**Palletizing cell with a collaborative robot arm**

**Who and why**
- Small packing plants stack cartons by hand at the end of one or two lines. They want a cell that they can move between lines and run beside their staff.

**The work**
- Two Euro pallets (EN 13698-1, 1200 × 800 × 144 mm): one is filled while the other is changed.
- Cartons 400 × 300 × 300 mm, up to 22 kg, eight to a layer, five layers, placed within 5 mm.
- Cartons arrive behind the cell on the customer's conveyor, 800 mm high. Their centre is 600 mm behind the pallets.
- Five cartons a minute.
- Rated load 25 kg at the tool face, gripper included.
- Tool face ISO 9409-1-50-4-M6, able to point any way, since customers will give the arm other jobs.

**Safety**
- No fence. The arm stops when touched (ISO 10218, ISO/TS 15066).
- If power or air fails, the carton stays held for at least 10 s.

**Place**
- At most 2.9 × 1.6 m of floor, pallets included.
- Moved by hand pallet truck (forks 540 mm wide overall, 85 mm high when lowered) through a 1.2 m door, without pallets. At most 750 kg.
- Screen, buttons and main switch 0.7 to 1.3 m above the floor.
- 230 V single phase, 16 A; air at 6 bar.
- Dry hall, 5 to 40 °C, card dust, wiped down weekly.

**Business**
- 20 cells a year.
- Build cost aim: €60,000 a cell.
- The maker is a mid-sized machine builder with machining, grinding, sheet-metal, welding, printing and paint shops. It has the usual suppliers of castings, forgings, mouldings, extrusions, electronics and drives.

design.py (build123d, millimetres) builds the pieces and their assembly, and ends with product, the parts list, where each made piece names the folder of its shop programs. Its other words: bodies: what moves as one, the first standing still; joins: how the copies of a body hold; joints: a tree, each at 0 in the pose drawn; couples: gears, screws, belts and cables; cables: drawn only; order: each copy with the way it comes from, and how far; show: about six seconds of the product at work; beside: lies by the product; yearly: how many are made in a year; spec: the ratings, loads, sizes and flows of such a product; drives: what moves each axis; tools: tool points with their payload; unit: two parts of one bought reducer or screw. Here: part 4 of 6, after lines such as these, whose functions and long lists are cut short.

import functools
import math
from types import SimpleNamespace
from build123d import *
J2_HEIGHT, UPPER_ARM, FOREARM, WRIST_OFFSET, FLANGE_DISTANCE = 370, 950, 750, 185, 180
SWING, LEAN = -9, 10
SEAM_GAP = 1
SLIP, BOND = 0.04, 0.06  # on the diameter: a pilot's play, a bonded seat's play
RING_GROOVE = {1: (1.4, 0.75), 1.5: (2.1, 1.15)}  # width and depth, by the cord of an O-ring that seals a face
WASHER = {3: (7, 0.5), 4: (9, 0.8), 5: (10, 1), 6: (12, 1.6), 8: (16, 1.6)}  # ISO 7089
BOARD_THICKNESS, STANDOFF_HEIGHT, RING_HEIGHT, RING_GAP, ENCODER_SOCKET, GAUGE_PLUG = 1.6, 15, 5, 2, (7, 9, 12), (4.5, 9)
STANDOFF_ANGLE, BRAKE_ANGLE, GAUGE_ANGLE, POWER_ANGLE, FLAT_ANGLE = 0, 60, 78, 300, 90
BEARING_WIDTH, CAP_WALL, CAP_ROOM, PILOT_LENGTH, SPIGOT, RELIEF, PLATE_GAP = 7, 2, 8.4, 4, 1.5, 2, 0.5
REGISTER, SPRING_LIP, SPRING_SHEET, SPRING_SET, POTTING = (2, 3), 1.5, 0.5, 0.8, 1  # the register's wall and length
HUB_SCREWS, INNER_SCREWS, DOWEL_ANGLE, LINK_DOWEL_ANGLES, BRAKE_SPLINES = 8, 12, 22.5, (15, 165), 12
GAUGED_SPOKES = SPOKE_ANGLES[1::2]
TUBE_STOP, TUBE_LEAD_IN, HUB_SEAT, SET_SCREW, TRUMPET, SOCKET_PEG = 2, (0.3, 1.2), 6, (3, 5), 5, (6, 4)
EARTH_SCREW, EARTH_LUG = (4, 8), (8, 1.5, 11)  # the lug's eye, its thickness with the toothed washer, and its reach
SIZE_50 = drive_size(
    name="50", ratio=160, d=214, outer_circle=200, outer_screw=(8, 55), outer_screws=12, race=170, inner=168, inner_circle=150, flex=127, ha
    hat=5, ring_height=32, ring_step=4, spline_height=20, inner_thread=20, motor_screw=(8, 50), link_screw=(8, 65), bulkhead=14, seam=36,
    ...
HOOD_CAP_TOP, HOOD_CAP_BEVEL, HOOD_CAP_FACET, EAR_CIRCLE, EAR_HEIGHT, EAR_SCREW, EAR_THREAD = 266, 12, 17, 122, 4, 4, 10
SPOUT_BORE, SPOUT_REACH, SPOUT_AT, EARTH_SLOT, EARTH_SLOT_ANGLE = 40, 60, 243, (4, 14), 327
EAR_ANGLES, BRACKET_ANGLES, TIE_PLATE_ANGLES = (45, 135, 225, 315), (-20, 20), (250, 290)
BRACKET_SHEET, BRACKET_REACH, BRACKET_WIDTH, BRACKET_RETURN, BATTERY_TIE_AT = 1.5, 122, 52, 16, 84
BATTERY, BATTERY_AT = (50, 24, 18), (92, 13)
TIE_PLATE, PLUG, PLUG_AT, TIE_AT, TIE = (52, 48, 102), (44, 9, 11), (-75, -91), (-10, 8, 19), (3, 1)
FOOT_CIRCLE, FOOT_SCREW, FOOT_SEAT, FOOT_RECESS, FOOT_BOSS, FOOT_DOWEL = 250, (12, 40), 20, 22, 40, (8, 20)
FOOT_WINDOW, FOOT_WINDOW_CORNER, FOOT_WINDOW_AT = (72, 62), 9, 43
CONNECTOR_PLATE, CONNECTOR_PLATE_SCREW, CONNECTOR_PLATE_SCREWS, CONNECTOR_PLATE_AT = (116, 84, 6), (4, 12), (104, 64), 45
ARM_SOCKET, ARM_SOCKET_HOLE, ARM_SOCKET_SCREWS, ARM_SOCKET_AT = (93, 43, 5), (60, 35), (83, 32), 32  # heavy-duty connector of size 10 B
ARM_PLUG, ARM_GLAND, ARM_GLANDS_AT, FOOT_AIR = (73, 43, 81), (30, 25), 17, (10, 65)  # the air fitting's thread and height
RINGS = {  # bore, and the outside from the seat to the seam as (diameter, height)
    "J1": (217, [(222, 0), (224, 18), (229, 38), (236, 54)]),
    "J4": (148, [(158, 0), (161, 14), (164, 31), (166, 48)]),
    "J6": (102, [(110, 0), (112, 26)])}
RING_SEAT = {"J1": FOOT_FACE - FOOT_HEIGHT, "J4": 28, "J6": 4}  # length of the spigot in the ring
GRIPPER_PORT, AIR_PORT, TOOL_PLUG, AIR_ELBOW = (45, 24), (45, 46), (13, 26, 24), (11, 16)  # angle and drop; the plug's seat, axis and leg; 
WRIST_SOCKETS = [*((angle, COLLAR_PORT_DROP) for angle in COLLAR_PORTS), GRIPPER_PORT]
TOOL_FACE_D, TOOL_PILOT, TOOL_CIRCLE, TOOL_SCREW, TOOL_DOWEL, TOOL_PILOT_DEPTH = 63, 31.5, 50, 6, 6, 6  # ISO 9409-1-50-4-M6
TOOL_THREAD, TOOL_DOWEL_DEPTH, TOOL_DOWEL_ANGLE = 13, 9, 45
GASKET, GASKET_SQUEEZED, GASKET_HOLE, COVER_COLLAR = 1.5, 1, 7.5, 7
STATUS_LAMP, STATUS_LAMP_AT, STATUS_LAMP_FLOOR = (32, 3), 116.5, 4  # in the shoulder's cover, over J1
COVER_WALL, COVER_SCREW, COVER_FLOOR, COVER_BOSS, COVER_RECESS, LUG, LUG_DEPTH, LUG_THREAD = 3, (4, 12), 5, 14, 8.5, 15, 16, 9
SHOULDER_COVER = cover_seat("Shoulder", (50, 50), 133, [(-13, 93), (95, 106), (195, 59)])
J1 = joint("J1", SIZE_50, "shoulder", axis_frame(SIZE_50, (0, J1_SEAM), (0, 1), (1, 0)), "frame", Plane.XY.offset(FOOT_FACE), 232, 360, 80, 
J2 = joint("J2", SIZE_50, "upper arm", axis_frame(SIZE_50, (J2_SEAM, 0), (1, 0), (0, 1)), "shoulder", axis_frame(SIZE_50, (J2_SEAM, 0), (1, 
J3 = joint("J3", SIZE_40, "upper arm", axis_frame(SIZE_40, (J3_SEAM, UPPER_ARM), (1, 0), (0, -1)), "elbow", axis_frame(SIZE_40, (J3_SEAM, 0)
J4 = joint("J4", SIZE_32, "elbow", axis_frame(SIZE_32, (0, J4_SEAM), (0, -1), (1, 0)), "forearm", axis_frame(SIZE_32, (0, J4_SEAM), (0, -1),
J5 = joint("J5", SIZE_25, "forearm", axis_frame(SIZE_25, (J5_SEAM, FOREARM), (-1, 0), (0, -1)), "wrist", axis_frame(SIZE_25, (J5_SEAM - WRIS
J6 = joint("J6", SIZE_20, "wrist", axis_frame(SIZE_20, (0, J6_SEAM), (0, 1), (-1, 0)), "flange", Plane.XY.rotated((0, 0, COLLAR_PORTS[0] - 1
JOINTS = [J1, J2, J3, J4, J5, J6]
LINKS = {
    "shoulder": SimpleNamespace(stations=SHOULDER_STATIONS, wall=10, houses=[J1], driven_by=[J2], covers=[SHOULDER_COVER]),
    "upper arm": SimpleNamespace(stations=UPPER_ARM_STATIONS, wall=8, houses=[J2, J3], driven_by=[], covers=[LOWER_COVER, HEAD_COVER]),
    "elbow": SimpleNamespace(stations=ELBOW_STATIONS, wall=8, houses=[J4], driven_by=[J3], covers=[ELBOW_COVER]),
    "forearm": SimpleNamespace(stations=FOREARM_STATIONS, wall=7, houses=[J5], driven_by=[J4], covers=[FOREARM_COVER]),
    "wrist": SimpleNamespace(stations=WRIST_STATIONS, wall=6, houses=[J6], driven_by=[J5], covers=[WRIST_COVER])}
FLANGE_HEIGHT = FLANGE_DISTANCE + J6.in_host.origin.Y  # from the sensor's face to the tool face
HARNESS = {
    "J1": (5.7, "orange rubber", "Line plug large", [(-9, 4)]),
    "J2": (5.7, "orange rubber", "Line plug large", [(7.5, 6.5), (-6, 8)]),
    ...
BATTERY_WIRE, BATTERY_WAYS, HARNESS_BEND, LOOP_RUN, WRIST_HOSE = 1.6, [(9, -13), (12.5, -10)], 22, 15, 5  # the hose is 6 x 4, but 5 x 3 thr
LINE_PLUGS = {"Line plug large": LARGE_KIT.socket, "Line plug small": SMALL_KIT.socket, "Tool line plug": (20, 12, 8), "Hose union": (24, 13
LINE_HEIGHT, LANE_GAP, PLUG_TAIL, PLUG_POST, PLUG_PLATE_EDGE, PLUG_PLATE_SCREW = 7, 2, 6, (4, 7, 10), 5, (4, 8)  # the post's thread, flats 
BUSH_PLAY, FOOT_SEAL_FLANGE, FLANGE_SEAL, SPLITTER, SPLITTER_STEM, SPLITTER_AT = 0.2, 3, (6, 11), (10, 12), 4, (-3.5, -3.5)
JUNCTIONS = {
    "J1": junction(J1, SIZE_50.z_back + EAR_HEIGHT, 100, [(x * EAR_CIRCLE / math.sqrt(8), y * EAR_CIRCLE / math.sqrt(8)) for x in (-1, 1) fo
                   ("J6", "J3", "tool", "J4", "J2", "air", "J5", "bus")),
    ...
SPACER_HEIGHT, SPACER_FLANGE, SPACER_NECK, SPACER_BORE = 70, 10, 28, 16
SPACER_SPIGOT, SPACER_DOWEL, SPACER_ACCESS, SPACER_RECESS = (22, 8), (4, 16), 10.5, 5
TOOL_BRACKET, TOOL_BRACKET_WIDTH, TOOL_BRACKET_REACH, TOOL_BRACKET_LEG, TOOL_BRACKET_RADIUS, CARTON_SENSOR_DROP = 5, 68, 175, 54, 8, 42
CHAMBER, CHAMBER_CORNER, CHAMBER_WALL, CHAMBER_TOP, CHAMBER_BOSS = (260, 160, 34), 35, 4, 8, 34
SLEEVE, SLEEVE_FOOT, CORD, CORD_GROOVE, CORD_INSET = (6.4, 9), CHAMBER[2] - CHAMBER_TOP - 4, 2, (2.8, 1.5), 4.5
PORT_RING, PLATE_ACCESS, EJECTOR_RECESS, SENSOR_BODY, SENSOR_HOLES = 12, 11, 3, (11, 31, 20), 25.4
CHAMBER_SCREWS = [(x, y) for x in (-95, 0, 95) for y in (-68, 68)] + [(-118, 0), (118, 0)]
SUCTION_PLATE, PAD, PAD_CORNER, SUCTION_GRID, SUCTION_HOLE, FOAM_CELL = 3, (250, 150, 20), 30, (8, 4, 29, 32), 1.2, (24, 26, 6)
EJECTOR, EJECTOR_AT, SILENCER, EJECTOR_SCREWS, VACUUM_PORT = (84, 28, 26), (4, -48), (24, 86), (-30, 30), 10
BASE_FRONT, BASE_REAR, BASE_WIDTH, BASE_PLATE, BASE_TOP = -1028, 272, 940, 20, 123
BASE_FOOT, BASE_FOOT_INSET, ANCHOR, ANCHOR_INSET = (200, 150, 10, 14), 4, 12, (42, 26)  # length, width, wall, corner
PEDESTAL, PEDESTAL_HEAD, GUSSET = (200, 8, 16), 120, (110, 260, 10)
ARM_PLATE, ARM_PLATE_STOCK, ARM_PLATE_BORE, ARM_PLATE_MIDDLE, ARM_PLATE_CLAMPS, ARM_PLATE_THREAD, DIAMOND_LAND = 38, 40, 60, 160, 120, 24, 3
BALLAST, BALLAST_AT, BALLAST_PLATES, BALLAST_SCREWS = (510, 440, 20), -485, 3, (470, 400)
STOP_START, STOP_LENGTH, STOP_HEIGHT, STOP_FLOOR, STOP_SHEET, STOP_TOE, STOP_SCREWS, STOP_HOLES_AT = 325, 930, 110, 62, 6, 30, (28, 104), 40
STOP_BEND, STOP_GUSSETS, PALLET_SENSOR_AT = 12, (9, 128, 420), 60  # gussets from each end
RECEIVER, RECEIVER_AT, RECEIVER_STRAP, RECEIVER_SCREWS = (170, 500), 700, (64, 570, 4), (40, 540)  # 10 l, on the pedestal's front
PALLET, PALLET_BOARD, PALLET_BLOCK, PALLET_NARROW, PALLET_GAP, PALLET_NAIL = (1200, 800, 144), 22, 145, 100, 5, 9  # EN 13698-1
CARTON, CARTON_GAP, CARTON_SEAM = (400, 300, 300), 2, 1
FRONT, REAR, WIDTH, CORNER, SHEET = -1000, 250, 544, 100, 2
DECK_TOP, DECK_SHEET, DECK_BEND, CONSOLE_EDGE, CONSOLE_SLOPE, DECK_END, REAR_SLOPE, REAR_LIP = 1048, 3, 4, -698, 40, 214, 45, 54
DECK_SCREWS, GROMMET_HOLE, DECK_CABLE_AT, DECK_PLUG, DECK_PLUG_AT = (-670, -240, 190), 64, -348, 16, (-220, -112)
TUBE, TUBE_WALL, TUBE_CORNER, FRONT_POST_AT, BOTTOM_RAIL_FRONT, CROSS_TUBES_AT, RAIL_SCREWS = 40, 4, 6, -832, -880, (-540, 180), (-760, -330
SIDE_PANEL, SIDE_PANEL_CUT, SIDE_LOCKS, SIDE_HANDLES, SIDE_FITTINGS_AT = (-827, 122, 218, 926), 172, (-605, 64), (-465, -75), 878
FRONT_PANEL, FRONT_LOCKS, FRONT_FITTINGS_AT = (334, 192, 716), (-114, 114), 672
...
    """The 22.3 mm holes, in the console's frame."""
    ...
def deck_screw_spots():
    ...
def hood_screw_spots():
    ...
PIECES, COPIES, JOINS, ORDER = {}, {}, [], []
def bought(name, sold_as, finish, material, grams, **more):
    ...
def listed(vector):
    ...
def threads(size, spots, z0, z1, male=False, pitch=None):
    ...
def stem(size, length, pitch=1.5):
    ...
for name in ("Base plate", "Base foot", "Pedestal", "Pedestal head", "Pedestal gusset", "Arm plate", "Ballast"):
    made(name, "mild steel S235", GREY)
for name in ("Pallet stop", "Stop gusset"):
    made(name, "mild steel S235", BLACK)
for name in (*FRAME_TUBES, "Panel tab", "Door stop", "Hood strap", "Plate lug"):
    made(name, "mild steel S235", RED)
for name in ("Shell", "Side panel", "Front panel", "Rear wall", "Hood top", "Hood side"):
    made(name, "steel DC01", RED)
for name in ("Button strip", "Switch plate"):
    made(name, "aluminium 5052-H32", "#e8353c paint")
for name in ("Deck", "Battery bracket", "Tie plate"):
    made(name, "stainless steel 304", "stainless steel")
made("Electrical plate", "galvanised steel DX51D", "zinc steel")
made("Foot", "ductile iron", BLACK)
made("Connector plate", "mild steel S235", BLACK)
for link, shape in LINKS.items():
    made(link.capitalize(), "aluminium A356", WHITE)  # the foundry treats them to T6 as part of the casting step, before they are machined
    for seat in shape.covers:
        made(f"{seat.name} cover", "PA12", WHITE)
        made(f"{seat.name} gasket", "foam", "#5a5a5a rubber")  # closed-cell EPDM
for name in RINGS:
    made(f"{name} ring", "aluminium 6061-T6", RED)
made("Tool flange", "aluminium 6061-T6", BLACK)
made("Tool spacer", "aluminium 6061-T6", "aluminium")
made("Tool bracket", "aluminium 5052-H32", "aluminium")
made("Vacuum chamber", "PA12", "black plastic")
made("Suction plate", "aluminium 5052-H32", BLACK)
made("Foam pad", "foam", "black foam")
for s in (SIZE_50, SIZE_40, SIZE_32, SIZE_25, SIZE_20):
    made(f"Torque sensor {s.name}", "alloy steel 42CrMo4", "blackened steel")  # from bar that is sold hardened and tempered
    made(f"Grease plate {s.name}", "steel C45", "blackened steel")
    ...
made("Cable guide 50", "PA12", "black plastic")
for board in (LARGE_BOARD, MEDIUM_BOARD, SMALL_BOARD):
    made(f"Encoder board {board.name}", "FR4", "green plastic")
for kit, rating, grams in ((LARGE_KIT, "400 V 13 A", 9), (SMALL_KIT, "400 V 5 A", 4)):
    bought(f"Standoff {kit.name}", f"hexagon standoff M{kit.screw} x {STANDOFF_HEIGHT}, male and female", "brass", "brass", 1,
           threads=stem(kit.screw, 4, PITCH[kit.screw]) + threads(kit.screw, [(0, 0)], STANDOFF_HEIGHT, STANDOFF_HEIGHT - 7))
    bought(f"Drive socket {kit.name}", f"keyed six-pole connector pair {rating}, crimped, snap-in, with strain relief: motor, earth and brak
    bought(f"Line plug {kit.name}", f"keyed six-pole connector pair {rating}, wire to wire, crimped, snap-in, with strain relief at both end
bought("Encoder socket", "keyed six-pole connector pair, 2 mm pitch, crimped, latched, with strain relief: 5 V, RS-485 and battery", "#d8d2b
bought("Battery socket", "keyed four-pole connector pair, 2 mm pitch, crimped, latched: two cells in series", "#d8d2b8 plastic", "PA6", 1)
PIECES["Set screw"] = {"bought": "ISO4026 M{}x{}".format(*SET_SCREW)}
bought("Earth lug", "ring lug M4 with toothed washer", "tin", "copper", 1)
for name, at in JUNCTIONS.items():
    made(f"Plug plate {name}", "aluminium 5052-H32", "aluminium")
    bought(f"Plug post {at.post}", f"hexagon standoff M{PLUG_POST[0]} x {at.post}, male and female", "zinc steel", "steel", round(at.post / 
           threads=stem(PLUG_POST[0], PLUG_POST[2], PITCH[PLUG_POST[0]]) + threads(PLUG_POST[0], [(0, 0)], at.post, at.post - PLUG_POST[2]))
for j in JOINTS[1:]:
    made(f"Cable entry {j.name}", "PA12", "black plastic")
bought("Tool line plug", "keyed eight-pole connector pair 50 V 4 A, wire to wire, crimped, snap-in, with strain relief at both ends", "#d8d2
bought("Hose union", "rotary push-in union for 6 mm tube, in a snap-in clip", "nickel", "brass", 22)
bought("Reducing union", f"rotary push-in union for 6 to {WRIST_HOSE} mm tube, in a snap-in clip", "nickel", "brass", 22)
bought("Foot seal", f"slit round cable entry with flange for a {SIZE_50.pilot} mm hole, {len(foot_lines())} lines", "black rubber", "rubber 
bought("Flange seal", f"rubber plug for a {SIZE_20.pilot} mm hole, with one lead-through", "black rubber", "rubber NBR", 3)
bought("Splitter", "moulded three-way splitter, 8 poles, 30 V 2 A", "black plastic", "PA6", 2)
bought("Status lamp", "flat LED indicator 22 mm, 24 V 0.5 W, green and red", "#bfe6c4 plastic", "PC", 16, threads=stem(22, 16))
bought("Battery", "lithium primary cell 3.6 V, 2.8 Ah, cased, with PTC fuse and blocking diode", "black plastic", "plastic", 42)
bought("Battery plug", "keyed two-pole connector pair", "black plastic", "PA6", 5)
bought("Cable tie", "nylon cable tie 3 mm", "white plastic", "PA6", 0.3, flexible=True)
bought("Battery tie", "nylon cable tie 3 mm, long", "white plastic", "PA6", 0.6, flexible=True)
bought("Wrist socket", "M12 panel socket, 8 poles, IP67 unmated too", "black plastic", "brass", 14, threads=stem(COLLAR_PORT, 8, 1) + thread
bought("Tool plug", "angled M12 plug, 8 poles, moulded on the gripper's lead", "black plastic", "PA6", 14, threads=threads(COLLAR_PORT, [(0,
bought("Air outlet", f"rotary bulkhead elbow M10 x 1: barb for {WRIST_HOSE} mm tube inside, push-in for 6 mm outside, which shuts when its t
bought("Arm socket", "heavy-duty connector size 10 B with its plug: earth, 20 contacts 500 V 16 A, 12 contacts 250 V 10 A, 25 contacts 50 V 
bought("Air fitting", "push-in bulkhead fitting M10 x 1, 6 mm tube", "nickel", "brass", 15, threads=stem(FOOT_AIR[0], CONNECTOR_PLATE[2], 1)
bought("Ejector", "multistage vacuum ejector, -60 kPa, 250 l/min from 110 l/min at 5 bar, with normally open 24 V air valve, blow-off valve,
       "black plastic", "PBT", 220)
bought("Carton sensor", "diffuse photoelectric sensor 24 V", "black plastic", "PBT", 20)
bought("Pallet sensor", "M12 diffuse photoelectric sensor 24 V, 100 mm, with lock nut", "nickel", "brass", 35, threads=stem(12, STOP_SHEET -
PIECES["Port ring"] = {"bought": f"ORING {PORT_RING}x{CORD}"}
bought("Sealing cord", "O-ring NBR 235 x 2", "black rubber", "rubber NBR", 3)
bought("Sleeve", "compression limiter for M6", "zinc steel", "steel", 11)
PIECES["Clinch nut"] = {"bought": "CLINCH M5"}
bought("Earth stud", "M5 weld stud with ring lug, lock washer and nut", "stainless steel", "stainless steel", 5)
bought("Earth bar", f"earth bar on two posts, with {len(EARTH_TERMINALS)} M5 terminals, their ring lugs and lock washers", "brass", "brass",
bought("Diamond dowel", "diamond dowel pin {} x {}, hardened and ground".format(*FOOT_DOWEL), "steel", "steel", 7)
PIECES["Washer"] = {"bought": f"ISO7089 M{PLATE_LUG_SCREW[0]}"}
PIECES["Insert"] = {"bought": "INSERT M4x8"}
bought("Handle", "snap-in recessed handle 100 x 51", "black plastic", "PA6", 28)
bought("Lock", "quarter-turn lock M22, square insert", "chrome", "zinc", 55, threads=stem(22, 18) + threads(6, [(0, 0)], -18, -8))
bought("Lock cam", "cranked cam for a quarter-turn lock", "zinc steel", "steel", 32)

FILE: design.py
bought("Panel nut", "lock nut M22 x 1.5", "zinc steel", "steel", 10, threads=threads(22, [(0, 0)], 0, -5, pitch=1.5))
bought("Contact block", "contact and lamp block 24 V with its M22 ring nut", "dark grey plastic", "PA6", 35, threads=threads(22, [(0, 0)], 0, -14, pitch=1.5))
for name, finish in (("Blue", "#3f9be8 plastic"), ("Green", "#7fd89a plastic"), ("Red", "#d8343c plastic")):
    bought(f"{name} button", f"illuminated push button 22 mm, {name.lower()}", finish, "PC", 18, threads=stem(22, 16))
bought("Stop button", "emergency stop button 22 mm, two channels", "#e02028 plastic", "PA6", 45, threads=stem(22, 16))
bought("Stop collar", "emergency stop legend ring", "#ecdf4a plastic", "ABS", 3)
bought("Lamp base", "green LED beacon 24 V 2 W", "black plastic", "PC", 45, threads=stem(22, 16))
bought("Lamp dome", "green LED beacon 24 V 2 W", "#45d648 plastic", "PC", 25)
bought("Isolator knob", "rotary handle of a main switch", "#e02028 plastic", "PA6", 35, threads=stem(22, 21))
bought("Isolator plate", "yellow front plate of a main switch", "#f2e24a plastic", "PA6", 18)
bought("Isolator", "main switch 230 V 25 A, two poles, for four-hole front mounting", "dark grey plastic", "PA6", 150,
       threads=threads(22, [(0, 0)], 0, -14, pitch=1.5) + threads(ISOLATOR_SCREW[0], corners(*ISOLATOR_SCREWS), 0, -10))
bought("Service port", "capped RJ45 service port 22 mm", "black plastic", "PA6", 30, threads=stem(22, 16))
bought("Screen", "15.6 inch touch panel 24 V 25 W", "#cfd0d4 plastic", "aluminium", 2300, threads=threads(4, corners(*SCREEN_SCREWS), 0, 6))
bought("Screen tape", "15.6 inch touch panel 24 V 25 W", "black foam", "foam", 3)
bought("Screen glass", "15.6 inch touch panel 24 V 25 W", "#f6f2f2 plastic", "glass", 250)
bought("Grommet", "rubber grommet for a 64 mm hole", "black rubber", "rubber EPDM", 9)
bought("Deck plug", f"snap-in blanking plug for a {DECK_PLUG} mm hole", "black plastic", "PA6", 1)
bought("Air receiver", "air receiver 10 l, 11 bar, with non-return valve at its inlet, relief valve and drain cock", "#2d5fa8 paint", "steel", 6500)
bought("Cable gland", "cable gland M20 x 1.5 with strain relief", "black plastic", "PA6", 14, threads=stem(GLAND, 12))
bought("Gland nut", "lock nut M20 x 1.5", "nickel", "brass", 8, threads=threads(GLAND, [(0, 0)], 0, -5, pitch=1.5))
bought("Air inlet", "bulkhead fitting M20 x 1.5 with G1/4 port", "nickel", "brass", 60, threads=stem(GLAND, 12))
bought("Air set", "filter-regulator G1/4 with lockable hand valve and 24 V pressure switch", "light grey plastic", "aluminium", 480, threads=threads(5, [(x, 0) for x in about(34)], 0, 10))
bought("Filter fan", "filter fan 24 V 5 W, 55 m3/h", "light grey plastic", "ABS", 520)
bought("Outlet filter", "outlet filter 150 mm", "light grey plastic", "ABS", 160)
bought("Controller", "robot controller 230 V 3 kVA, six servo amplifiers, separate logic supply, brake outputs, brake release, safety inputs and safety-rated limits on joint angles, space and speed", "dark grey paint", "steel", 20000)
bought("Pendant", "tablet teach pendant with stop button, enabling switch and 10 m lead", "black plastic", "ABS", 1200)
bought("Pendant holder", "wall holder of the teach pendant, with cable hook", "black paint", "aluminium", 1300, threads=threads(5, corners(*HOLDER_SCREWS), 0, HOLDER_BACK[2]))
bought("Pendant socket", "bulkhead socket M20 x 1.5, 17 poles, IP65, with the pendant's plug", "nickel", "brass", 110, threads=stem(GLAND, 12))
bought("Mounting rail", "top-hat rail EN 60715 35 x 7.5", "zinc steel", "steel", 125)
for name, sold_as, finish, grams in (
        ("Breaker", "circuit breaker 230 V C16, two poles", "white plastic", 220), ("Supply breaker", "circuit breaker 230 V C4, two poles", "white plastic", 220),
        ("Contactor", "contactor 25 A, coil 24 V, with mirror contact", "dark grey plastic", 360),
        ("Power supply", "power supply 230 V to 24 V 10 A", "aluminium", 1000), ("Logic controller", "PLC 24 V with inputs and outputs", "dark grey plastic", 420),
        ("Safety relay", "two-channel safety relay 24 V with delayed contacts and monitored reset", "yellow plastic", 190), ("Router", "VPN router and network switch 24 V", "#34506e plastic", 300),
        ("Terminal strip", "fused and earth terminal blocks", "light grey plastic", 450)):
    bought(name, sold_as, finish, "PA6", grams)
bought("Pallet", "Euro pallet EN 13698-1", "pine", "pine", 23000, prop=True)
bought("Carton", "carton 400 x 300 x 300", "#d9bd90 paint", "card", 8000, prop=True)


# ================================================================ Places, joins and the order of assembly
# Screws in the arm and the gripper go in with thread locker, which also seals those that pass a wall.
UP, DOWN, FORE, AFT = Vector(0, 0, 1), Vector(0, 0, -1), Vector(-1, 0, 0), Vector(1, 0, 0)
FLIP = Rot(180, 0, 0)


def put(piece, place, body="frame"):
    """Places one more copy, and gives its name."""
    COPIES.setdefault(piece, []).append((place, body))
    return f"{piece}-{len(COPIES[piece])}"


def screws(size, at, z, spots, body="frame", standard="ISO4762"):
    """Screws of size (d, length) whose heads bear at z of the frame at."""
    piece = {"ISO4762": "Cap screw", "ISO7380": "Button screw", "ISO10642": "Countersunk screw"}[standard] + " M{}x{}".format(*size)
    PIECES[piece] = {"bought": "{} M{}x{}".format(standard, *size)}
    return [put(piece, at * Pos(x, y, z), body) for x, y in spots]


def dowels(size, at, z, spots, body="frame"):
    """Dowels of size (d, length) that stand half out of the face at z of the frame at."""
    piece = "Dowel {}x{}".format(*size)
    PIECES[piece] = {"bought": "ISO2338 {}x{}".format(*size)}
    return [put(piece, at * Pos(x, y, z - size[1] / 2), body) for x, y in spots]


def flipped(spots):
    """The same spots, as a flipped frame sees them."""
    return [(x, -y) for x, y in spots]


def join(how, copies, onto):
    JOINS.extend([copy, onto, how] for copy in ([copies] if isinstance(copies, str) else copies))


def z_of(place):
    return place.z_axis.direction


def step(copies, way=None, travel=None, path=None, **more):
    out = {"put": [copies] if isinstance(copies, str) else copies, **more}
    if path:
        out["path"] = [listed(move) for move in path]
    elif way is not None:
        out.update({"from": listed(way), "travel": travel})
    return out


def group(name, steps):
    """Built aside first; gives the name by which it is put in."""
    ORDER.append({"group": name, "steps": steps})
    return "@" + name


def facing(origin, way):
    """A frame on an upright face: z outward, y up."""
    return Plane(origin, x_dir=UP.cross(Vector(way)), z_dir=way).location


def earth_step(name, sheet, *onward):
    """A stud, welded on before coating."""
    at, way = EARTH_STUDS[name]
    stud = put("Earth stud", Plane(at, z_dir=way).location)
    join("weld", stud, sheet)
    return step(stud, path=[Vector(way) * 100, *onward])


def base_steps():
    length, width = BASE_FOOT[:2]
    side, top = BASE_WIDTH / 2 - BASE_FOOT_INSET - width / 2, Pos(0, 0, BASE_TOP)
    feet = [put("Base foot", Pos(x, y)) for x in (BASE_FRONT + BASE_FOOT_INSET + length / 2, BASE_REAR - length / 2) for y in (-side, side)]
    plate, pedestal = put("Base plate", Pos(0, 0, BASE_UNDER)), put("Pedestal", top)
    gussets = [put("Pedestal gusset", top * Rot(0, 0, a) * Pos(PEDESTAL[0] / 2, GUSSET[2] / 2) * Rot(90, 0, 0)) for a in range(0, 360, 90)]
    head, arm_plate = put("Pedestal head", top * Pos(0, 0, PEDESTAL_HEIGHT)), put("Arm plate", Pos(0, 0, DECK_TOP - ARM_PLATE))
    join("weld", [*feet, pedestal, *gussets], plate)  # MIG fillets
    join("weld", arm_plate, head)  # stress-relieved before it is faced
    join("weld", [*gussets, head], pedestal)
    seat = group("arm's seat", [step(head), step(arm_plate, UP, 60)])
    base = group("base", [step(plate), step(feet, DOWN, 120), step(pedestal, UP, 100), step(gussets, UP, 950), step(seat, UP, 60), earth_step("base", plate, AFT * 300)])
    ballast = [put("Ballast", top * Pos(BALLAST_AT, 0, k * BALLAST[2])) for k in range(BALLAST_PLATES)]
    shelf = top * Pos(BALLAST_AT, 0, BALLAST_PLATES * BALLAST[2])
    controller = put("Controller", shelf)
    back, rails, devices = put("Electrical plate", top * Pos(PLATE_AT, 0)), [], []
    for row, z in enumerate(RAIL_ROWS):
        at = facing((PLATE_AT, 0, z), FORE)
        rail = put("Mounting rail", at)
        nuts = [put("Clinch nut", at * Pos(x, 0, -PLATE[2]) * FLIP) for x in RAIL_FIXINGS]
        join("press", nuts, back)
        rails += [step(nuts, AFT, 20), step(rail, FORE, 40), step(screws((5, 8), at, 1, [(x, 0) for x in RAIL_FIXINGS], standard="ISO7380"), FORE, 30)]
        for y, name in sorted((y, name) for name, places in CONTROLS.items() for k, y, *_ in places if k == row):
            device = put(name, at * Pos(-y, 0))
            join("snap", device, rail)
            devices.append(step(device, FORE, 30))
    grommets, front = [put("Grommet", facing((PLATE_AT, y, z), FORE)) for y, z in PLATE_WAYS], top * receiver_seat().location
    join("snap", grommets, back)
    controls = group("controls", [step(back), earth_step("plate", back), step(grommets, FORE, 30), *rails, *devices])
    return [step(base), step(put("Earth bar", top * Pos(EARTH_BAR_AT)), UP, 1000), step(screws((8, 35), top, EARTH_BAR_POST + EARTH_BAR[2], earth_bar_spots()), UP, 1000),
            *(step(b, UP, 1000) for b in ballast), step(screws((12, 80), shelf, 0, corners(*BALLAST_SCREWS)), UP, 1000),
            step(put("Air receiver", front), FORE, 60), step(screws((8, 20), front, RECEIVER_STRAP[2], corners(*RECEIVER_SCREWS)), FORE, 200),
            step(controller, UP, 900), step(screws((8, 20), shelf, 3, corners(*CONTROLLER_SCREWS)), UP, 900),
            step(controls, UP, 1000), step(screws((8, 20), top, PLATE[2], base_holes()[8][-2:]), UP, 1000)]


def cabinet_steps():
    steps, tubes = [], {}
    slope = Vector(1, 0, 0).rotate(Axis.Y, -CONSOLE_SLOPE)
    for y in (-RAIL_Y, RAIL_Y):
        frames = {"Bottom rail": Plane((BOTTOM_RAIL_FRONT, y, BASE_TOP + TUBE / 2), x_dir=DOWN, z_dir=AFT),
                  "Rear post": Plane((RAIL_REAR, y, BASE_TOP + TUBE), x_dir=AFT, z_dir=UP), "Front post": Plane((FRONT_POST_AT, y, BASE_TOP + TUBE), x_dir=AFT, z_dir=UP),
                  "Slope rail": Plane((FRONT_POST_AT, y, POST_TOP), x_dir=slope.rotate(Axis.Y, 90), z_dir=slope), "Top rail": Plane((RAIL_FRONT, y, RAIL_Z), x_dir=DOWN, z_dir=AFT)}
        t = tubes[y] = {name: put(name, frame.location) for name, frame in frames.items()}
        for a, b in (("Rear post", "Bottom rail"), ("Front post", "Bottom rail"), ("Slope rail", "Front post"), ("Top rail", "Slope rail"), ("Top rail", "Rear post")):
            join("weld", t[a], t[b])
        lugs = [put("Plate lug", facing((PLATE_AT, *spot), FORE) * Rot(0, 0, math.copysign(90, y))) for spot in corners(*PLATE_LUGS) if spot[0] * y > 0]
        join("weld", lugs, t["Front post"])
        steps.append(group(f"side frame {len(steps) + 1}", [step(t["Bottom rail"]), *(step(t[name], UP, 200) for name in list(t)[1:]), step(lugs, AFT, 30)]))
    crosses = [put("Cross tube", Plane((x, TUBE / 2 - RAIL_Y, RAIL_Z), x_dir=DOWN, z_dir=(0, 1, 0)).location) for x in CROSS_TUBES_AT]
    shell = put("Shell", Location())
    inside, lap = WIDTH / 2 - SHEET, DOOR_STOP[0] / 2 - STOP_LAP
    side_stops = [put("Door stop", facing((SIDE_PANEL[1] + lap, side * inside, 330), (0, -side, 0))) for side in (-1, 1)]
    front_stops = [put("Door stop", facing((FRONT + SHEET, side * (FRONT_PANEL[0] / 2 - 2 + lap - 8), FRONT_PANEL[1] + 20), AFT)) for side in (-1, 1)]
    for t in tubes.values():
        join("weld", crosses, t["Top rail"])
        join("weld", [t["Bottom rail"], t["Rear post"], t["Front post"], t["Top rail"]], shell)  # stitched from inside
    join("weld", side_stops + front_stops, shell)
    frame = group("frame", [step(steps[0]), step(crosses, Vector(0, 1, 0), 60), step(steps[1], Vector(0, 1, 0), 60)])
    cabinet = group("cabinet", [step(shell), step(frame, UP, 1000), step(front_stops, AFT, 20), earth_step("shell", shell, AFT * 300),
                                *(step(stop, Vector(0, -side, 0), 60) for stop, side in zip(side_stops, (-1, 1)))])
    steps, behind = [step(cabinet, UP, 1000)], facing((PLATE_AT + PLATE[2], 0, 0), AFT)
    for y in tubes:
        aside, spots = Vector(0, math.copysign(300, y), 0), [spot for spot in corners(*PLATE_LUGS) if spot[0] * y > 0]
        steps += [step(screws((8, 20), Pos(0, 0, BASE_TOP), TUBE_WALL, [(x, y) for x in RAIL_SCREWS]), path=[UP * 120, aside]),
                  step([put("Washer", behind * Pos(spot)) for spot in spots], path=[AFT * 60, aside]),
                  step(screws(PLATE_LUG_SCREW, behind, WASHER[PLATE_LUG_SCREW[0]][1], spots), path=[AFT * 60, aside])]
    return steps


def deck_steps():
    console, top = CONSOLE.location, Pos(0, 0, DECK_TOP)
    out = z_of(console)
    deck, strip, plate = put("Deck", Location()), put("Button strip", console), put("Switch plate", top)
    screen = [put(name, console * Pos(SCREEN_AT, 0)) for name in ("Screen", "Screen tape", "Screen glass")]
    collar = put("Stop collar", console * Pos(BUTTON_ROW, -STOP_BUTTON_AT, LABEL_SHEET))
    heads = [put(f"{colour} button", console * Pos(BUTTON_ROW, -y, LABEL_SHEET)) for y, colour in BUTTONS.items()]
    heads.append(put("Stop button", console * Pos(BUTTON_ROW, -STOP_BUTTON_AT, LABEL_SHEET + 2)))
    lamps = [[put(name, console * Pos(LAMP_ROW, -y, LABEL_SHEET)) for name in ("Lamp base", "Lamp dome")] for y in LAMPS_AT]
    blocks = [put("Contact block", console * Pos(*spot, -DECK_SHEET)) for spot in console_spots()]
    yellow = put("Isolator plate", top * Pos(*ISOLATOR_AT, LABEL_SHEET))
    on_top = [put("Isolator knob", top * Pos(*ISOLATOR_AT, LABEL_SHEET + 5) * Rot(0, 0, -20)), put("Service port", top * Pos(*PORT_AT, LABEL_SHEET))]
    switch, nut = put("Isolator", top * Pos(*ISOLATOR_AT, -DECK_SHEET)), put("Panel nut", top * Pos(*PORT_AT, -DECK_SHEET))
    fixing = screws(ISOLATOR_SCREW, top, LABEL_SHEET, corners(*ISOLATOR_SCREWS, ISOLATOR_AT), standard="ISO7380")
    grommets = [put("Grommet", top * Pos(DECK_CABLE_AT, 0)), put("Deck plug", top * Pos(DECK_PLUG_AT))]
    join("snap", grommets, deck)
    join("glue", screen[::2], screen[1])
    fitted = group("deck", [step(deck), earth_step("deck", deck, AFT * 300), step(grommets, UP, 30), step(plate, UP, 30), step(switch, DOWN, 100), step(fixing, UP, 30),
                            step(yellow, UP, 30), step(on_top, UP, 50), step(nut, DOWN, 100), step(strip, out, 30), step(collar, out, 30),
                            step(heads, out, 50), *(step(lamp, out, 50) for lamp in lamps), step(blocks, -out, 80), step(screen, out, 80),
                            step(screws((4, 8), console * FLIP, DECK_SHEET, corners(*SCREEN_SCREWS, (SCREEN_AT, 0))), -out, 70)])
    return [step(fitted, UP, 350), step(screws((4, 8), top, 0, deck_screw_spots(), standard="ISO10642"), UP, 100)]


AT = {"frame": Pos(0, 0, DECK_TOP)}
AT["shoulder"] = Pos(0, 0, DECK_TOP + J2_HEIGHT) * Rot(0, 0, 180 + SWING) * Rot(90, 0, 0)
AT["upper arm"] = AT["shoulder"] * Rot(-LEAN, 0, 0)
AT["elbow"] = AT["forearm"] = AT["upper arm"] * Pos(0, UPPER_ARM) * Rot(LEAN - 90, 0, 0)
AT["wrist"] = AT["forearm"] * Pos(WRIST_OFFSET, FOREARM) * Rot(90, 0, 0)
AT["flange"] = Pos((AT["wrist"] * J6.in_host.location).position)
TOOL_FACE = AT["flange"] * Pos(0, 0, -FLANGE_HEIGHT)
CHAMBER_AT = TOOL_FACE * Pos(0, 0, -SPACER_HEIGHT - TOOL_BRACKET - CHAMBER_BOSS - CHAMBER[2])
PAD_AT = CHAMBER_AT * Pos(0, 0, -SUCTION_PLATE - PAD[2])
for j in JOINTS:
    j.housed, j.fixed, j.rotor = AT[j.host] * j.in_host.location, AT[j.driven] * j.in_driven.location, f"{j.name} rotor"


def flange_port(port):
    return AT["flange"] * collar_port(*port).location


def drive_part(j, name, body, z=0):
    return put(f"{name} {j.size.name}", (j.fixed if body == j.driven else j.housed) * Pos(0, 0, z), body)

def drive_steps(j, driven):
    """Builds a joint's drive on the copy that it drives against; every screw goes in from the motor's side."""
    s, out, clear, part, steps = j.size, z_of(j.housed), j.size.z_cap + 60, functools.partial(drive_part, j), []
    barrel = driven
    if j.name in RINGS:
        barrel = put(f"{j.name} ring", j.fixed * Pos(0, 0, -RING_SEAT[j.name]), j.driven)
        join("glue", barrel, driven)
        steps.append(step(barrel, out, 80))
    rim_seal = put(f"Lip seal {s.name}", j.fixed * Pos(0, 0, 2 * s.seam + SEAM_GAP) * FLIP, j.driven)  # it doesn't slide: its lip gives as the sensor twists
    join("press", rim_seal, barrel)
    steps.append(step(rim_seal, out, 30))
    pressed = [*dowels(s.dowel, j.fixed, 0, dowel_spot(s), j.driven), put(f"Lead grommet {s.lead}", j.fixed * Pos(*lead_spot(s)[0]), j.driven)]
    if j is not J1:
        entry = put(f"Cable entry {j.name}", j.fixed, j.driven)
        join("glue", entry, driven)
        steps.append(step(entry, out, 80))
    sensor, tube = part("Torque sensor", j.driven), part("Cable tube", j.driven)
    gauges = [put(f"Gauge bridge {s.name}", j.fixed * Rot(0, 0, angle), j.driven) for angle in GAUGED_SPOKES]
    join("press", pressed, driven)
    join("press", tube, sensor)
    join("glue", gauges, sensor)
    steps += [step(pressed, out, 80), step(group(f"{j.name} sensor", [step(sensor), step(tube, out, 50), step(gauges, -out, 40)]), out, 90),
              step(screws(s.hub_screw, j.fixed, hub_screw_seat(s), circle(s.hub_circle, HUB_SCREWS), j.driven), out, clear)]
    floor, floor_seal, sunk = part("Grease plate", j.driven), put(f"Tube seal {s.name}", j.fixed * Pos(0, 0, s.z_plate) * FLIP, j.driven), RING_GROOVE[s.cord][1] / 2
    join("press", floor_seal, floor)
    steps += [step(group(f"{j.name} grease plate", [step(floor), step(floor_seal, out, 20)]), out, clear), step(part("Flexspline ring", j.driven, s.sensor_height - sunk), out, clear)]
    j.flexspline, j.generator = part("Flexspline", j.driven), part("Wave generator", j.rotor)
    steps += [step([j.flexspline, part("Roller outer ring", j.driven), part("Roller inner ring", j.host), part("Circular spline", j.host)], out, clear),
              step(screws(s.outer_screw, j.fixed, s.z_ring + s.ring_height, circle(s.outer_circle, s.outer_screws, 15), j.driven), out, clear)]

    shaft, j.magnets, j.stator = part("Rotor shaft", j.rotor), part("Rotor", j.rotor), part("Stator", j.host)
    housing, shield, seal = part("Motor housing", j.host), part("End shield", j.host), part("Tube seal", j.rotor, s.z_spline + 1)
    front, rear = ([part("Bearing inner ring", j.rotor, z), part("Bearing outer ring", j.host, z)] for z in (s.z_front, s.z_back - BEARING_WIDTH))
    pins, brake = dowels(s.dowel, j.housed, s.z_seat, link_dowel_spots(s), j.host), [part("Brake hub", j.rotor), part("Brake", j.host), part("Brake disc", j.rotor)]
    join("glue", [j.magnets, brake[0]], shaft)  # retaining compound, here and on all round seats
    join("press", [j.generator, front[0], rear[0]], shaft)
    join("glue", j.stator, housing)
    join("press", pins, housing)
    join("press", seal, j.generator)
    rotor = group(j.rotor, [step(shaft), step(j.magnets, out, 120)])
    sprung = group(f"{j.name} shield", [step(shield), step(part("Wave spring", j.host, s.z_front + BEARING_WIDTH - SPRING_SET), -out, 20)])
    motor = group(f"{j.name} motor", [step(housing), step(pins, out, 100), step(j.stator, -out, 100), step(rotor, -out, 130), step(sprung, -out, 50), step(front, -out, 50), step(rear, out, 60),
                                      step(j.generator, -out, 40), step(seal, -out, 20), step(brake[0], out, 40), step(brake[1:], out, 70),
                                      step(screws(s.brake_screw, j.housed, s.z_brake, circle(s.brake_circle, 3, BRAKE_ANGLE), j.host), out, 60)])
    return steps + [step(part("Spline ring", j.host, s.z_shield - sunk), out, clear), step(motor, out, clear), step(screws(s.motor_screw, j.housed, s.z_seat, motor_screw_spots(s), j.host), out, clear)]


def encoder_steps(j):
    """Only screws hold these on the drive, so that it comes apart again."""
    s, out, part = j.size, z_of(j.housed), functools.partial(drive_part, j)

    def set_screw(way, radius, body):
        at = j.housed * way.offset(radius + SET_SCREW[1]).location
        return step(put("Set screw", at, body), z_of(at), 40)

    hub, ring = part("Encoder hub", j.rotor), part("Motor encoder ring", j.rotor)
    steady = [part("Tube bearing inner ring", j.driven, s.z_end), part("Tube bearing outer ring", j.rotor, s.z_end)]
    spots, top = circle(s.board.circle, 3, STANDOFF_ANGLE), s.z_board + BOARD_THICKNESS
    board = put(f"Encoder board {s.board.name}", j.housed * Pos(0, 0, s.z_board), j.host)
    sockets = [put(name, j.housed * Pos(-s.board.socket_at, y, top), j.host) for name, _, y in board_sockets(s.board)]
    cap, power = part("Cable guide" if s is SIZE_50 else "Motor cap", j.host), put(f"Drive socket {s.kit.name}", j.housed * power_seat(s), j.host)
    join("press", steady[1], hub)
    join("glue", ring, hub)
    join("solder", sockets, board)
    join("snap", power, cap)
    return [
        step(group(f"{j.name} encoder hub", [step(hub), step(steady, -out, 20), step(ring, out, 20)]), out, 50), set_screw(hub_screw_way(s), s.flat, j.rotor),
        step([put(f"Standoff {s.kit.name}", j.housed * Pos(x, y, s.z_brake), j.host) for x, y in spots], out, 40), step(group(f"{j.name} board", [step(board), step(sockets, out, 20)]), out, 30),
        step(put(f"Output encoder ring {s.name}", j.housed, j.driven), out, 30), set_screw(ring_screw_way(s), (s.tube[0] - SLIP) / 2, j.driven),
        step(group(f"{j.name} cap", [step(cap), step(power, out, 20)]), out, 70), step(screws((s.kit.screw, 16), j.housed, s.z_cap, spots, j.host), out, 40)]


def hood_cap_seat(j):
    """J1's spout points away from J2, so that its lines make a loop."""
    return j.housed * Rot(0, 0, 180 * (j is J1))


def hood_cap_steps(j):
    """J1's cap is held by the posts of its plug plate."""
    s, out = j.size, z_of(j.housed)
    cap = step(put(f"Motor cap {s.name}", hood_cap_seat(j), j.host), out, 160)
    return [cap, *(junction_steps(j) if j is J1 else [step(screws((EAR_SCREW, 12), j.housed, s.z_back + EAR_HEIGHT, on_circle(EAR_CIRCLE, EAR_ANGLES), j.host), out, 160)])]


def sealed_link(link):
    """A casting with the lip seals in its barrels."""
    casting = put(link.capitalize(), AT[link], link)
    steps = [step(casting)]
    for j in LINKS[link].houses:
        seal = put(f"Lip seal {j.size.name}", j.housed, link)
        join("press", seal, casting)
        steps.append(step(seal, -z_of(j.housed), 30))
    return casting, steps


def web_back(j):
    """The face of a link's web that the link screws bear on."""
    return j.housed * Pos(0, 0, j.size.z_web)


def lug_seat(j):
    return web_back(j) * Pos(earth_spot(j.size)[0]) * Rot(0, 0, j.size.lead_angle + 90)


def link_steps(j):
    """Screws a link to its drive, and earths it."""
    s, out = j.size, z_of(j.housed)
    return [step([put("Link screw M{}x{}".format(*s.link_screw), web_back(j) * Pos(spot), j.host) for spot in link_screw_spots(s)], out, 330),
            step(put("Earth lug", lug_seat(j), j.host), out, 330), step(screws(EARTH_SCREW, lug_seat(j), EARTH_LUG[1], [(0, 0)], j.host), out, 330)]


def junction_steps(j):
    at, out, back = JUNCTIONS[j.name], z_of(j.housed), -j.housed.x_axis.direction
    posts, plate = [put(f"Plug post {at.post}", j.housed * Pos(x, y, at.foot), j.host) for x, y in at.posts], put(f"Plug plate {j.name}", j.housed * Pos(0, 0, at.top - CAP_WALL), j.host)
    plugs = [put("Reducing union" if j is J6 and name == "air" else HARNESS[name][2], j.housed * Pos(at.middle, y, at.top), j.host) for name, y in at.lanes.items()]
    join("snap", plugs, plate)
    return [step(posts, out, 200), step(group(f"{j.name} plugs", [step(plate), step(plugs, out, 20)]), path=[back * 8, (back + out) * 80] if j is J5 else [out * 150]),
            step(screws(PLUG_PLATE_SCREW, j.housed, at.top, at.posts, j.host), out, 150)]


def battery_steps():
    at, out, body = J2.housed * Pos(0, 0, J2.size.z_back), z_of(J2.housed), J2.host
    plate, bracket = put("Tie plate", at, body), put("Battery bracket", at, body)
    plugs = [put("Battery plug", at * Pos(0, y, BRACKET_SHEET), body) for y in PLUG_AT]
    ties = [[put("Cable tie", at * Pos(x, y, BRACKET_SHEET), body) for x in TIE_AT] for y in PLUG_AT]
    batteries = [put("Battery", at * Pos(BATTERY_AT[0], side * BATTERY_AT[1], BRACKET_SHEET), body) for side in (1, -1)]
    for plug, pair in zip(plugs, ties):
        join("tie", pair, plug)
        join("tie", pair, plate)
    band = put("Battery tie", at * Pos(BATTERY_TIE_AT, 0, BRACKET_SHEET), body)
    join("tie", [*batteries, bracket], band)
    tied = group("tie plate", [step(plate), step(plugs, out, 30), step(ties[0] + ties[1], in_place="tied")])
    held = group("batteries", [step(bracket), step(batteries, -at.x_axis.direction, 90), step(band, in_place="tied")])
    return [step(tied, path=[out * 38, at.y_axis.direction * 28, out * 120]), step(screws((EAR_SCREW, 8), at, BRACKET_SHEET, on_circle(EAR_CIRCLE, TIE_PLATE_ANGLES), body), out, 160),
            step(held, path=[out * 49, at.x_axis.direction * -60, out * 120]), step(screws((EAR_SCREW, 8), at, BRACKET_SHEET, on_circle(EAR_CIRCLE, BRACKET_ANGLES), body), out, 160)]


def arm_steps():
    base = AT["frame"]
    pins = [*dowels(FOOT_DOWEL, base, 0, [(0, FOOT_CIRCLE / 2)]), put("Diamond dowel", base * Pos(0, -FOOT_CIRCLE / 2, -FOOT_DOWEL[1] / 2))]
    foot, seal, box = put("Foot", base), put("Foot seal", J1.housed), base * connector_face().location
    face = box * Pos(0, 0, CONNECTOR_PLATE[2])
    join("press", pins, "Arm plate-1")
    join("press", seal, foot)
    plate = group("connector plate", [step(put("Connector plate", box)), step([put("Arm socket", face * Pos(0, ARM_SOCKET_AT)), put("Air fitting", face * Pos(0, FOOT_AIR[1]))], FORE, 40),
                                      step(screws((4, 10), face, ARM_SOCKET[2], arm_socket_spots()), FORE, 130)])
    wired_foot = group("foot", [step(foot), step(plate, FORE, 40), step(screws(CONNECTOR_PLATE_SCREW, face, 0, connector_plate_spots()), FORE, 130), step(seal, DOWN, 160)])
    steps = [step(pins, UP, 80), step(wired_foot, UP, 100), step(screws(FOOT_SCREW, base, FOOT_SEAT, circle(FOOT_CIRCLE, 4, 45)), UP, 200), *drive_steps(J1, foot), *encoder_steps(J1)]
    shoulder, seals = sealed_link("shoulder")
    steps += [step(group("shoulder", seals), UP, 400), *link_steps(J1), *hood_cap_steps(J1), *drive_steps(J2, shoulder)]
    steps += [step(group("upper arm", sealed_link("upper arm")[1]), z_of(J2.housed), 400), *link_steps(J2), *battery_steps(), *encoder_steps(J2), *hood_cap_steps(J2)]
    for j in (J3, J4, J5, J6):
        if j.driven in LINKS:
            driven, first = sealed_link(j.driven)
        else:
            driven = put("Tool flange", AT["flange"], "flange")
            plug, splitter = put("Flange seal", TOOL_FACE, "flange"), put("Splitter", TOOL_FACE * Pos(SPLITTER_AT), "flange")
            join("press", plug, driven)
            join("press", splitter, plug)
            fittings = [(name, flange_port(port)) for name, ports in (("Wrist socket", WRIST_SOCKETS), ("Air outlet", [AIR_PORT])) for port in ports]
            first = [step(driven), step(group("splitter", [step(plug), step(splitter, UP, 20)]), DOWN, 40), *(step(put(name, at, "flange"), z_of(at), 30) for name, at in fittings)]
        steps += [step(group(f"{j.driven} with its drive", first + drive_steps(j, driven) + encoder_steps(j)), -z_of(j.housed), j.size.z_cap + 40), *link_steps(j), *junction_steps(j)]
    for link, shape in LINKS.items():
        for seat in shape.covers:
            at = AT[link] * seat.plane.location
            cover = put(f"{seat.name} cover", at * Pos(0, 0, GASKET_SQUEEZED), link)
            if seat is SHOULDER_COVER:
                lamp = AT[link] * status_lamp_seat().location
                cover = group("shoulder cover", [step(cover), step(put("Status lamp", lamp, link), UP, 30), step(put("Panel nut", lamp * Pos(0, 0, -STATUS_LAMP_FLOOR), link), DOWN, 30)])
            steps += [step(put(f"{seat.name} gasket", at * Pos(0, 0, (GASKET_SQUEEZED - GASKET) / 2), link), z_of(at), 120), step(cover, z_of(at), 120),
                      step(screws(COVER_SCREW, at, COVER_FLOOR, seat.screws, link), z_of(at), 140)]
    return steps


def gripper_steps():
    """The vacuum head is built on the bench; its four screws are reached through the pad, and the ejector's from above."""
    body, spots, back = "flange", gripper_screw_spots(), CHAMBER_AT * Pos(0, 0, CHAMBER[2])
    under = TOOL_FACE * Pos(0, 0, -SPACER_HEIGHT)
    leg = under * Plane.YZ.offset(TOOL_BRACKET_REACH - TOOL_BRACKET).location
    dowel, pin = dowels((TOOL_DOWEL, 16), TOOL_FACE, 0, circle(TOOL_CIRCLE, 1, TOOL_DOWEL_ANGLE), body), dowels(SPACER_DOWEL, under, 0, gripper_dowel_spot(), body)
    spacer, chamber = put("Tool spacer", under, body), put("Vacuum chamber", CHAMBER_AT, body)
    plate, pad = put("Suction plate", PAD_AT * Pos(0, 0, PAD[2]), body), put("Foam pad", PAD_AT, body)
    below, above = [put("Insert", CHAMBER_AT * Pos(spot) * FLIP, body) for spot in CHAMBER_SCREWS], [put("Insert", back * Pos(spot), body) for spot in ejector_spots()]
    sleeves, cord = [put("Sleeve", CHAMBER_AT * Pos(spot), body) for spot in spots], put("Sealing cord", CHAMBER_AT * Pos(0, 0, CORD_GROOVE[1] / 2), body)
    carton = put("Carton", PAD_AT * Pos(0, 0, -CARTON[2]), body)
    join("press", dowel, "Tool flange-1")
    join("press", pin, spacer)
    join("press", below + above, chamber)  # knurled, and set with heat
    join("glue", pad, plate)
    join("glue", sleeves, chamber)
    bracket = group("tool bracket", [step(put("Tool bracket", under, body)), step(put("Carton sensor", under * Pos(TOOL_BRACKET_REACH - TOOL_BRACKET, 0, -CARTON_SENSOR_DROP), body), FORE, 30),
                                     step(screws((3, 16), leg * FLIP, SENSOR_BODY[0], [(y, CARTON_SENSOR_DROP) for y in about(SENSOR_HOLES)], body), FORE, 40)])
    head = group("vacuum head", [step(chamber), step(below, DOWN, 20), step(above + sleeves, UP, 60), step(put("Port ring", back * Pos(*EJECTOR_AT, -CORD_GROOVE[1] / 2), body), UP, 50),
                                 step(put("Ejector", back * Pos(EJECTOR_AT), body), UP, 50), step(screws((4, 30), back, EJECTOR[2] - EJECTOR_RECESS, ejector_spots(), body), UP, 60),
                                 step(cord, DOWN, 20), step(plate, DOWN, 30), step(screws((4, 10), CHAMBER_AT * FLIP, SUCTION_PLATE, CHAMBER_SCREWS, body, "ISO10642"), DOWN, 30), step(pad, DOWN, 30)])
    return [step(dowel, DOWN, 40), step(group("tool spacer", [step(spacer), step(pin, DOWN, 20)]), DOWN, 40),
            step(screws((TOOL_SCREW, 16), TOOL_FACE * FLIP, SPACER_FLANGE - SPACER_RECESS, circle(TOOL_CIRCLE, 4), body), DOWN, 100),
            step(bracket, DOWN, 40), step(head, DOWN, 80), step(screws((TOOL_SCREW, 60), CHAMBER_AT * FLIP, -SLEEVE_FOOT, spots, body), DOWN, 120),
            step(put("Tool plug", flange_port(GRIPPER_PORT), body), z_of(flange_port(GRIPPER_PORT)), 30), step(carton, DOWN, 60)]


def closing_steps():
    top = Pos(0, 0, DECK_TOP)
    roof = put("Hood top", top)
    sides = [put("Hood side", top * Plane.XZ.offset(y).location) for y in (HOOD_WIDTH / 2 - SHEET, -HOOD_WIDTH / 2)]
    straps = [[put("Hood strap", top * Pos(x, y) * Rot(0, 0, 180 * (y < 0))) for x in HOOD_STRAPS_AT] for y in HOOD_SCREWS]
    for side, pair in zip(sides, straps):
        join("weld", [roof, *pair], side)  # TIG, ground flush
    hood = group("hood", [step(sides[0]), step(roof, Vector(0, 1, 0), 30), step(sides[1], Vector(0, 1, 0), 30), step(straps[0] + straps[1], DOWN, 30)])
    steps = [step(hood, path=[UP * 80, FORE * 900]), step(screws((5, 8), top * FLIP, DECK_SHEET, hood_screw_spots()), path=[DOWN * 250, Vector(0, -500, 0)])]
    panels = [("Side panel", Plane.XZ.offset(WIDTH / 2 - SHEET if side < 0 else -WIDTH / 2).location, facing((0, side * WIDTH / 2, 0), (0, side, 0)), -side,
               SIDE_LOCKS, SIDE_HANDLES, SIDE_TABS, SIDE_FITTINGS_AT, SIDE_PANEL[2], BASE_TOP + TUBE) for side in (-1, 1)]
    panels.append(("Front panel", facing((FRONT + SHEET, 0, 0), FORE), facing((FRONT, 0, 0), FORE), 1, FRONT_LOCKS, (0,), FRONT_TABS, FRONT_FITTINGS_AT, FRONT_PANEL[1], BASE_TOP))
    for k, (name, place, face, sense, locks, handles, tabs, height, sill, floor) in enumerate(panels):
        out, sheet = z_of(face), put(name, place)
        tabs = [put("Panel tab", face * Pos(sense * x, floor, -SHEET - PANEL_TAB[2])) for x in tabs]
        handles = [put("Handle", face * Pos(sense * x, height)) for x in handles]
        locks = [face * Pos(sense * x, height) for x in locks]
        join("weld", tabs, sheet)  # spot welds
        join("snap", handles, sheet)
        fitted = group(f"panel {k + 1}", [step(sheet), step(tabs, -out, 20), earth_step(f"panel {k + 1}", sheet), step(handles, out, 40), step([put("Lock", at) for at in locks], out, 40),
                                          step([put("Panel nut", at * Pos(0, 0, -SHEET)) for at in locks], -out, 40)])
        hinge = Axis((face * Pos(0, sill - PANEL_GAP, -SHEET)).position, face.x_axis.direction)
        steps.append(step(fitted, path=[Vector(UP).rotate(Axis((0, 0, 0), hinge.direction), 12) * 90, out * 200], turn={"at": listed(hinge.position), "axis": listed(hinge.direction), "angle": 12}))
        for at in locks:
            way = [-out * 60, Vector(0, math.copysign(190, at.position.Y) - (at.position - out * 80).Y, 0), UP * max(770 - height, 1) + AFT * 100, AFT * 1300]
            steps += [step(put("Lock cam", at * Pos(0, 0, -18)), path=way), step(screws((6, 12), at * FLIP, 21, [(0, 0)]), path=way)]
    rear = facing((REAR, 0, 0), AFT)
    wall = put("Rear wall", rear * Pos(0, 0, -SHEET))
    vents = [put("Filter fan", rear * Pos(*FAN_AT)), put("Outlet filter", rear * Pos(*FILTER_AT))]
    inlets = {MAINS_AT: "Cable gland", SENSOR_LEADS_AT: "Cable gland", AIR_INLET_AT: "Air inlet", PENDANT_SOCKET_AT: "Pendant socket"}
    stand = rear * Pos(PENDANT_AT)
    holder, pendant = put("Pendant holder", stand), put("Pendant", stand * Pos(0, PENDANT[0] / 2, HOLDER_BACK[2] + 1) * Rot(0, 0, 90))
    join("snap", vents, wall)
    join("rests", pendant, holder)
    fitted = group("rear wall", [step(wall), earth_step("rear wall", wall), step(vents, AFT, 90), step([put(name, rear * Pos(*spot)) for spot, name in inlets.items()], AFT, 30),
                                 step([put("Gland nut", rear * Pos(*spot, -SHEET)) for spot in inlets], FORE, 30),
                                 step(put("Air set", rear * Pos(AIR_SET_AT)), AFT, 30), step(screws((5, 10), rear * FLIP, SHEET, flipped(air_set_spots()), standard="ISO7380"), FORE, 30),
                                 step(holder, AFT, 30), step(screws((5, 8), stand * FLIP, SHEET, flipped(corners(*HOLDER_SCREWS)), standard="ISO7380"), FORE, 30)])
    steps += [step(fitted, AFT, 150), step(screws((4, 8), rear, 0, rear_screw_spots(), standard="ISO7380"), AFT, 40), step(pendant, UP, 150)]
    for side in (-1, 1):
        at = Pos(BASE_REAR, side * (STOP_START + STOP_LENGTH / 2))
        stop, web = put("Pallet stop", at), at * Plane.YZ.location
        gussets = [put("Stop gusset", at * Pos(STOP_SHEET, y + STOP_SHEET / 2, STOP_SHEET) * Rot(90, 0, 0)) for inset in STOP_GUSSETS for y in about(STOP_LENGTH - 2 * inset)]
        join("weld", gussets, stop)
        steps += [step(group(f"pallet stop {(side + 3) // 2}", [step(stop), step(gussets, AFT, 80)]), AFT, 60),
                  step(screws((10, 16), web, STOP_SHEET, [spot for spot in stop_screw_spots() if spot[0] * side < 0]), AFT, 90),
                  step(put("Pallet sensor", web * Pos(*pallet_sensor_spots()[side > 0], STOP_SHEET)), AFT, 60)]
    return steps


def pallet_steps():
    x, y = BASE_REAR - PALLET[0] / 2 - 1, BASE_WIDTH / 2 + PALLET_GAP + PALLET[1] / 2
    pallets = [put("Pallet", Pos(x, side * y)) for side in (-1, 1)]
    layer = [put("Carton", Pos(x, -y, PALLET[2]) * place * Rot(0, 0, 90)) for place in GridLocations(CARTON[1], CARTON[0], 4, 2).local_locations]
    join("rests", layer, pallets[0])
    return [step(pallets, FORE, 1500), step(layer, FORE, 1500)]


STEPS = base_steps() + cabinet_steps() + deck_steps() + arm_steps() + gripper_steps() + closing_steps() + pallet_steps()


# ================================================================ Cables and hoses, but for the battery leads
WAYS = {"+x": (1, 0, 0), "-x": (-1, 0, 0), "+y": (0, 1, 0), "-y": (0, -1, 0), "+z": (0, 0, 1), "-z": (0, 0, -1)}


def via(body, at, point, way):
    """A point of a cable, given in the frame at."""
    here = (at * Pos(point)).position
    return [body, listed(here), listed(((at * Pos(Vector(point) + Vector(WAYS.get(way, way)))).position - here).normalized())]


def along(body, at, *points):
    return [via(body, at, *point) for point in points]


def cable(d, finish, through):
    return {"d": d, "finish": finish, "through": through}


def wired(d, finish, *points):
    """A cable in the cabinet, through points (x, y, z, way)."""
    return cable(d, finish, [via("frame", Location(), point[:3], point[3]) for point in points])


def spot_in(j, name):
    return HARNESS[name][3][JOINTS.index(j)]


def through_shaft(j, name):
    """The two ends of a joint's cable tube, from the foot outward."""
    s, outward = j.size, j in (J1, J2)
    heights = (j.driven, -s.slab if j is J1 else -PILOT_LENGTH - 2), (j.host, s.z_tube + 1)
    ends = [via(body, j.housed, (*spot_in(j, name), z), "+z" if outward else "-z") for body, z in heights]
    return ends if outward else ends[::-1]


def junction_before(j):
    return JUNCTIONS["J1" if j is J2 else j.name]


def plug_ends(at, name):
    """Where a line arrives at its plug, and where it leaves."""
    j, way = at.joint, 1 if at.joint is J1 else -1
    return [via(j.host, j.housed, (x, at.lanes[name], at.top + LINE_HEIGHT), (way, 0, 0)) for x in about(way * (LINE_PLUGS[HARNESS[name][2]][0] + 2 * PLUG_TAIL), at.middle)]


def through_spout(j, spot):
    x, y = (-v if j is J1 else v for v in spot)
    return [via(j.host, hood_cap_seat(j) * sideways(SPOUT_AT).location, (x, y, reach), "+z") for reach in (HARNESS_BEND + 2, SPOUT_REACH)]


def shoulder_loop(name, spot):
    """From J1's spout, back over its cap."""
    at, (x, y) = JUNCTIONS["J1"], spot
    top, lane = at.top + LINE_HEIGHT, at.lanes[name]
    radius = (top - SPOUT_AT - x) / 2
    return along(J1.host, J1.housed, ((-SPOUT_REACH - radius - 4, (y + lane) / 2, top - radius), (0, (lane - y) / 50, 1)), ((-EAR_CIRCLE / 2 + 10, lane, top + 1), "+x"))


def loop(j, name):
    """The slack between a joint's tube and the plugs before it: an arch where their plate stands beside the drive, and a turn back where it stands over it."""
    at, (x, y), mouth = junction_before(j), spot_in(j, name), j.size.z_tube + 1
    top, lane = at.top + LINE_HEIGHT, at.lanes[name]
    if j is J2:
        return [via(J1.host, J1.housed, (EAR_CIRCLE / 2 - 18, lane, top + 1), "+x")]
    if j is J3:
        return along(j.host, j.housed, ((50, 0.8 * lane, top + 28), (0, -lane / 100, 1)), ((25 + x / 2, (y + lane) / 2, top + 62 - x), (-1, (y - lane) / 60, 0)), ((x, y, top + 30), "-z"))
    if j is J5:
        return along(j.host, j.housed, ((x + 19, (y + lane) / 2, mouth + 20 - x / 2), (-1, (y - lane) / 30, 0)))
    radius = (top - mouth) / 3
    under, back, inward = mouth + radius + x / 2, -radius - LOOP_RUN, (1, (y - lane) / 40, 0)
    return along(j.host, j.housed, ((back, lane, top), "-x"), ((back - (top - under) / 2, lane, (top + under) / 2), "-z"),
                 ((back, 0.8 * lane + 0.2 * y, under), inward), ((x - radius, 0.4 * lane + 0.6 * y, under), inward))


def onward(j, name):
    """From a joint's tube through the link, to the next joint."""
    x, y = spot_in(j, name)
    if j is J2:
        return [*through_spout(j, (x, y)), *along(j.host, AT[j.host], ((345 - x, 200, y), (-0.2, 1, 0)), ((315 - x, 500, y), "+y"))]
    if j is J4:
        return along(j.driven, AT[j.driven], ((x, 300, y), "+y"), ((x - 10, 560, y), (-0.15, 1, 0)))
    following = JOINTS[min(JOINTS.index(j) + 1, len(JOINTS) - 1)]
    if j is J6 or name not in JUNCTIONS[following.name].lanes:
        return []
    at, (middle, here) = JUNCTIONS[following.name], ((following.housed.inverse() * j.housed * Pos(*spot, -PILOT_LENGTH)).position for spot in ((0, 0), (x, y)))
    rise = (middle.X + at.middle + 18) / 2 + (here.Z - middle.Z) / 2, (here.Y + at.lanes[name]) / 2, (middle.Z + at.top + LINE_HEIGHT) / 2
    return along(following.host, following.housed, (rise, (0, (at.lanes[name] - here.Y) / 60, 1)))


def into_socket(j):
    """The end of a joint's own line; in the closed caps it winds round the axis first."""
    s, (length, _, height) = j.size, j.size.kit.socket
    near, end = (via(j.host, j.housed * power_seat(s), (length / 2 + gap, -gap / 5, height / 2), (-1, gap / 30, 0)) for gap in (12, 0))
    if j in (J3, J5):
        return [via(j.host, j.housed, (JUNCTIONS[j.name].middle + 10, -10, JUNCTIONS[j.name].top - 13), "-x"), near, end]
    if j in (J4, J6):
        return [near, end]
    x, y = spot_in(j, j.name)
    start = math.degrees(math.atan2(y, x)) % 360
    turns = ((start + 20, 26, SPOUT_AT + 4, (1, 0.8, 0.2)), ((start + POWER_ANGLE) / 2, 44, SPOUT_AT - 1, (0, 1, -0.3)))
    return [*(via(j.host, j.housed * Rot(0, 0, angle), (radius, 0, z), way) for angle, radius, z, way in turns), end]


def from_foot(name):
    x, y, _ = (J1.housed * Pos(spot_in(J1, name))).position
    start = (0, FOOT_AIR[1], 0) if name == "air" else (-1.8 * y, ARM_SOCKET_AT - 0.8 * x, 0)
    return [via("frame", AT["frame"] * connector_face().location, start, "-z"), via("frame", AT["frame"], (-70, y, FOOT_WINDOW_AT - x), "+x")]


def socket_top(j):
    return j.size.z_board + BOARD_THICKNESS + ENCODER_SOCKET[2]


def splitter_top(angle, way):
    return via("flange", TOOL_FACE * Pos(SPLITTER_AT), (*circle(SPLITTER[0] - 4.5, 1, angle)[0], FLANGE_SEAL[1] + SPLITTER[1]), way)
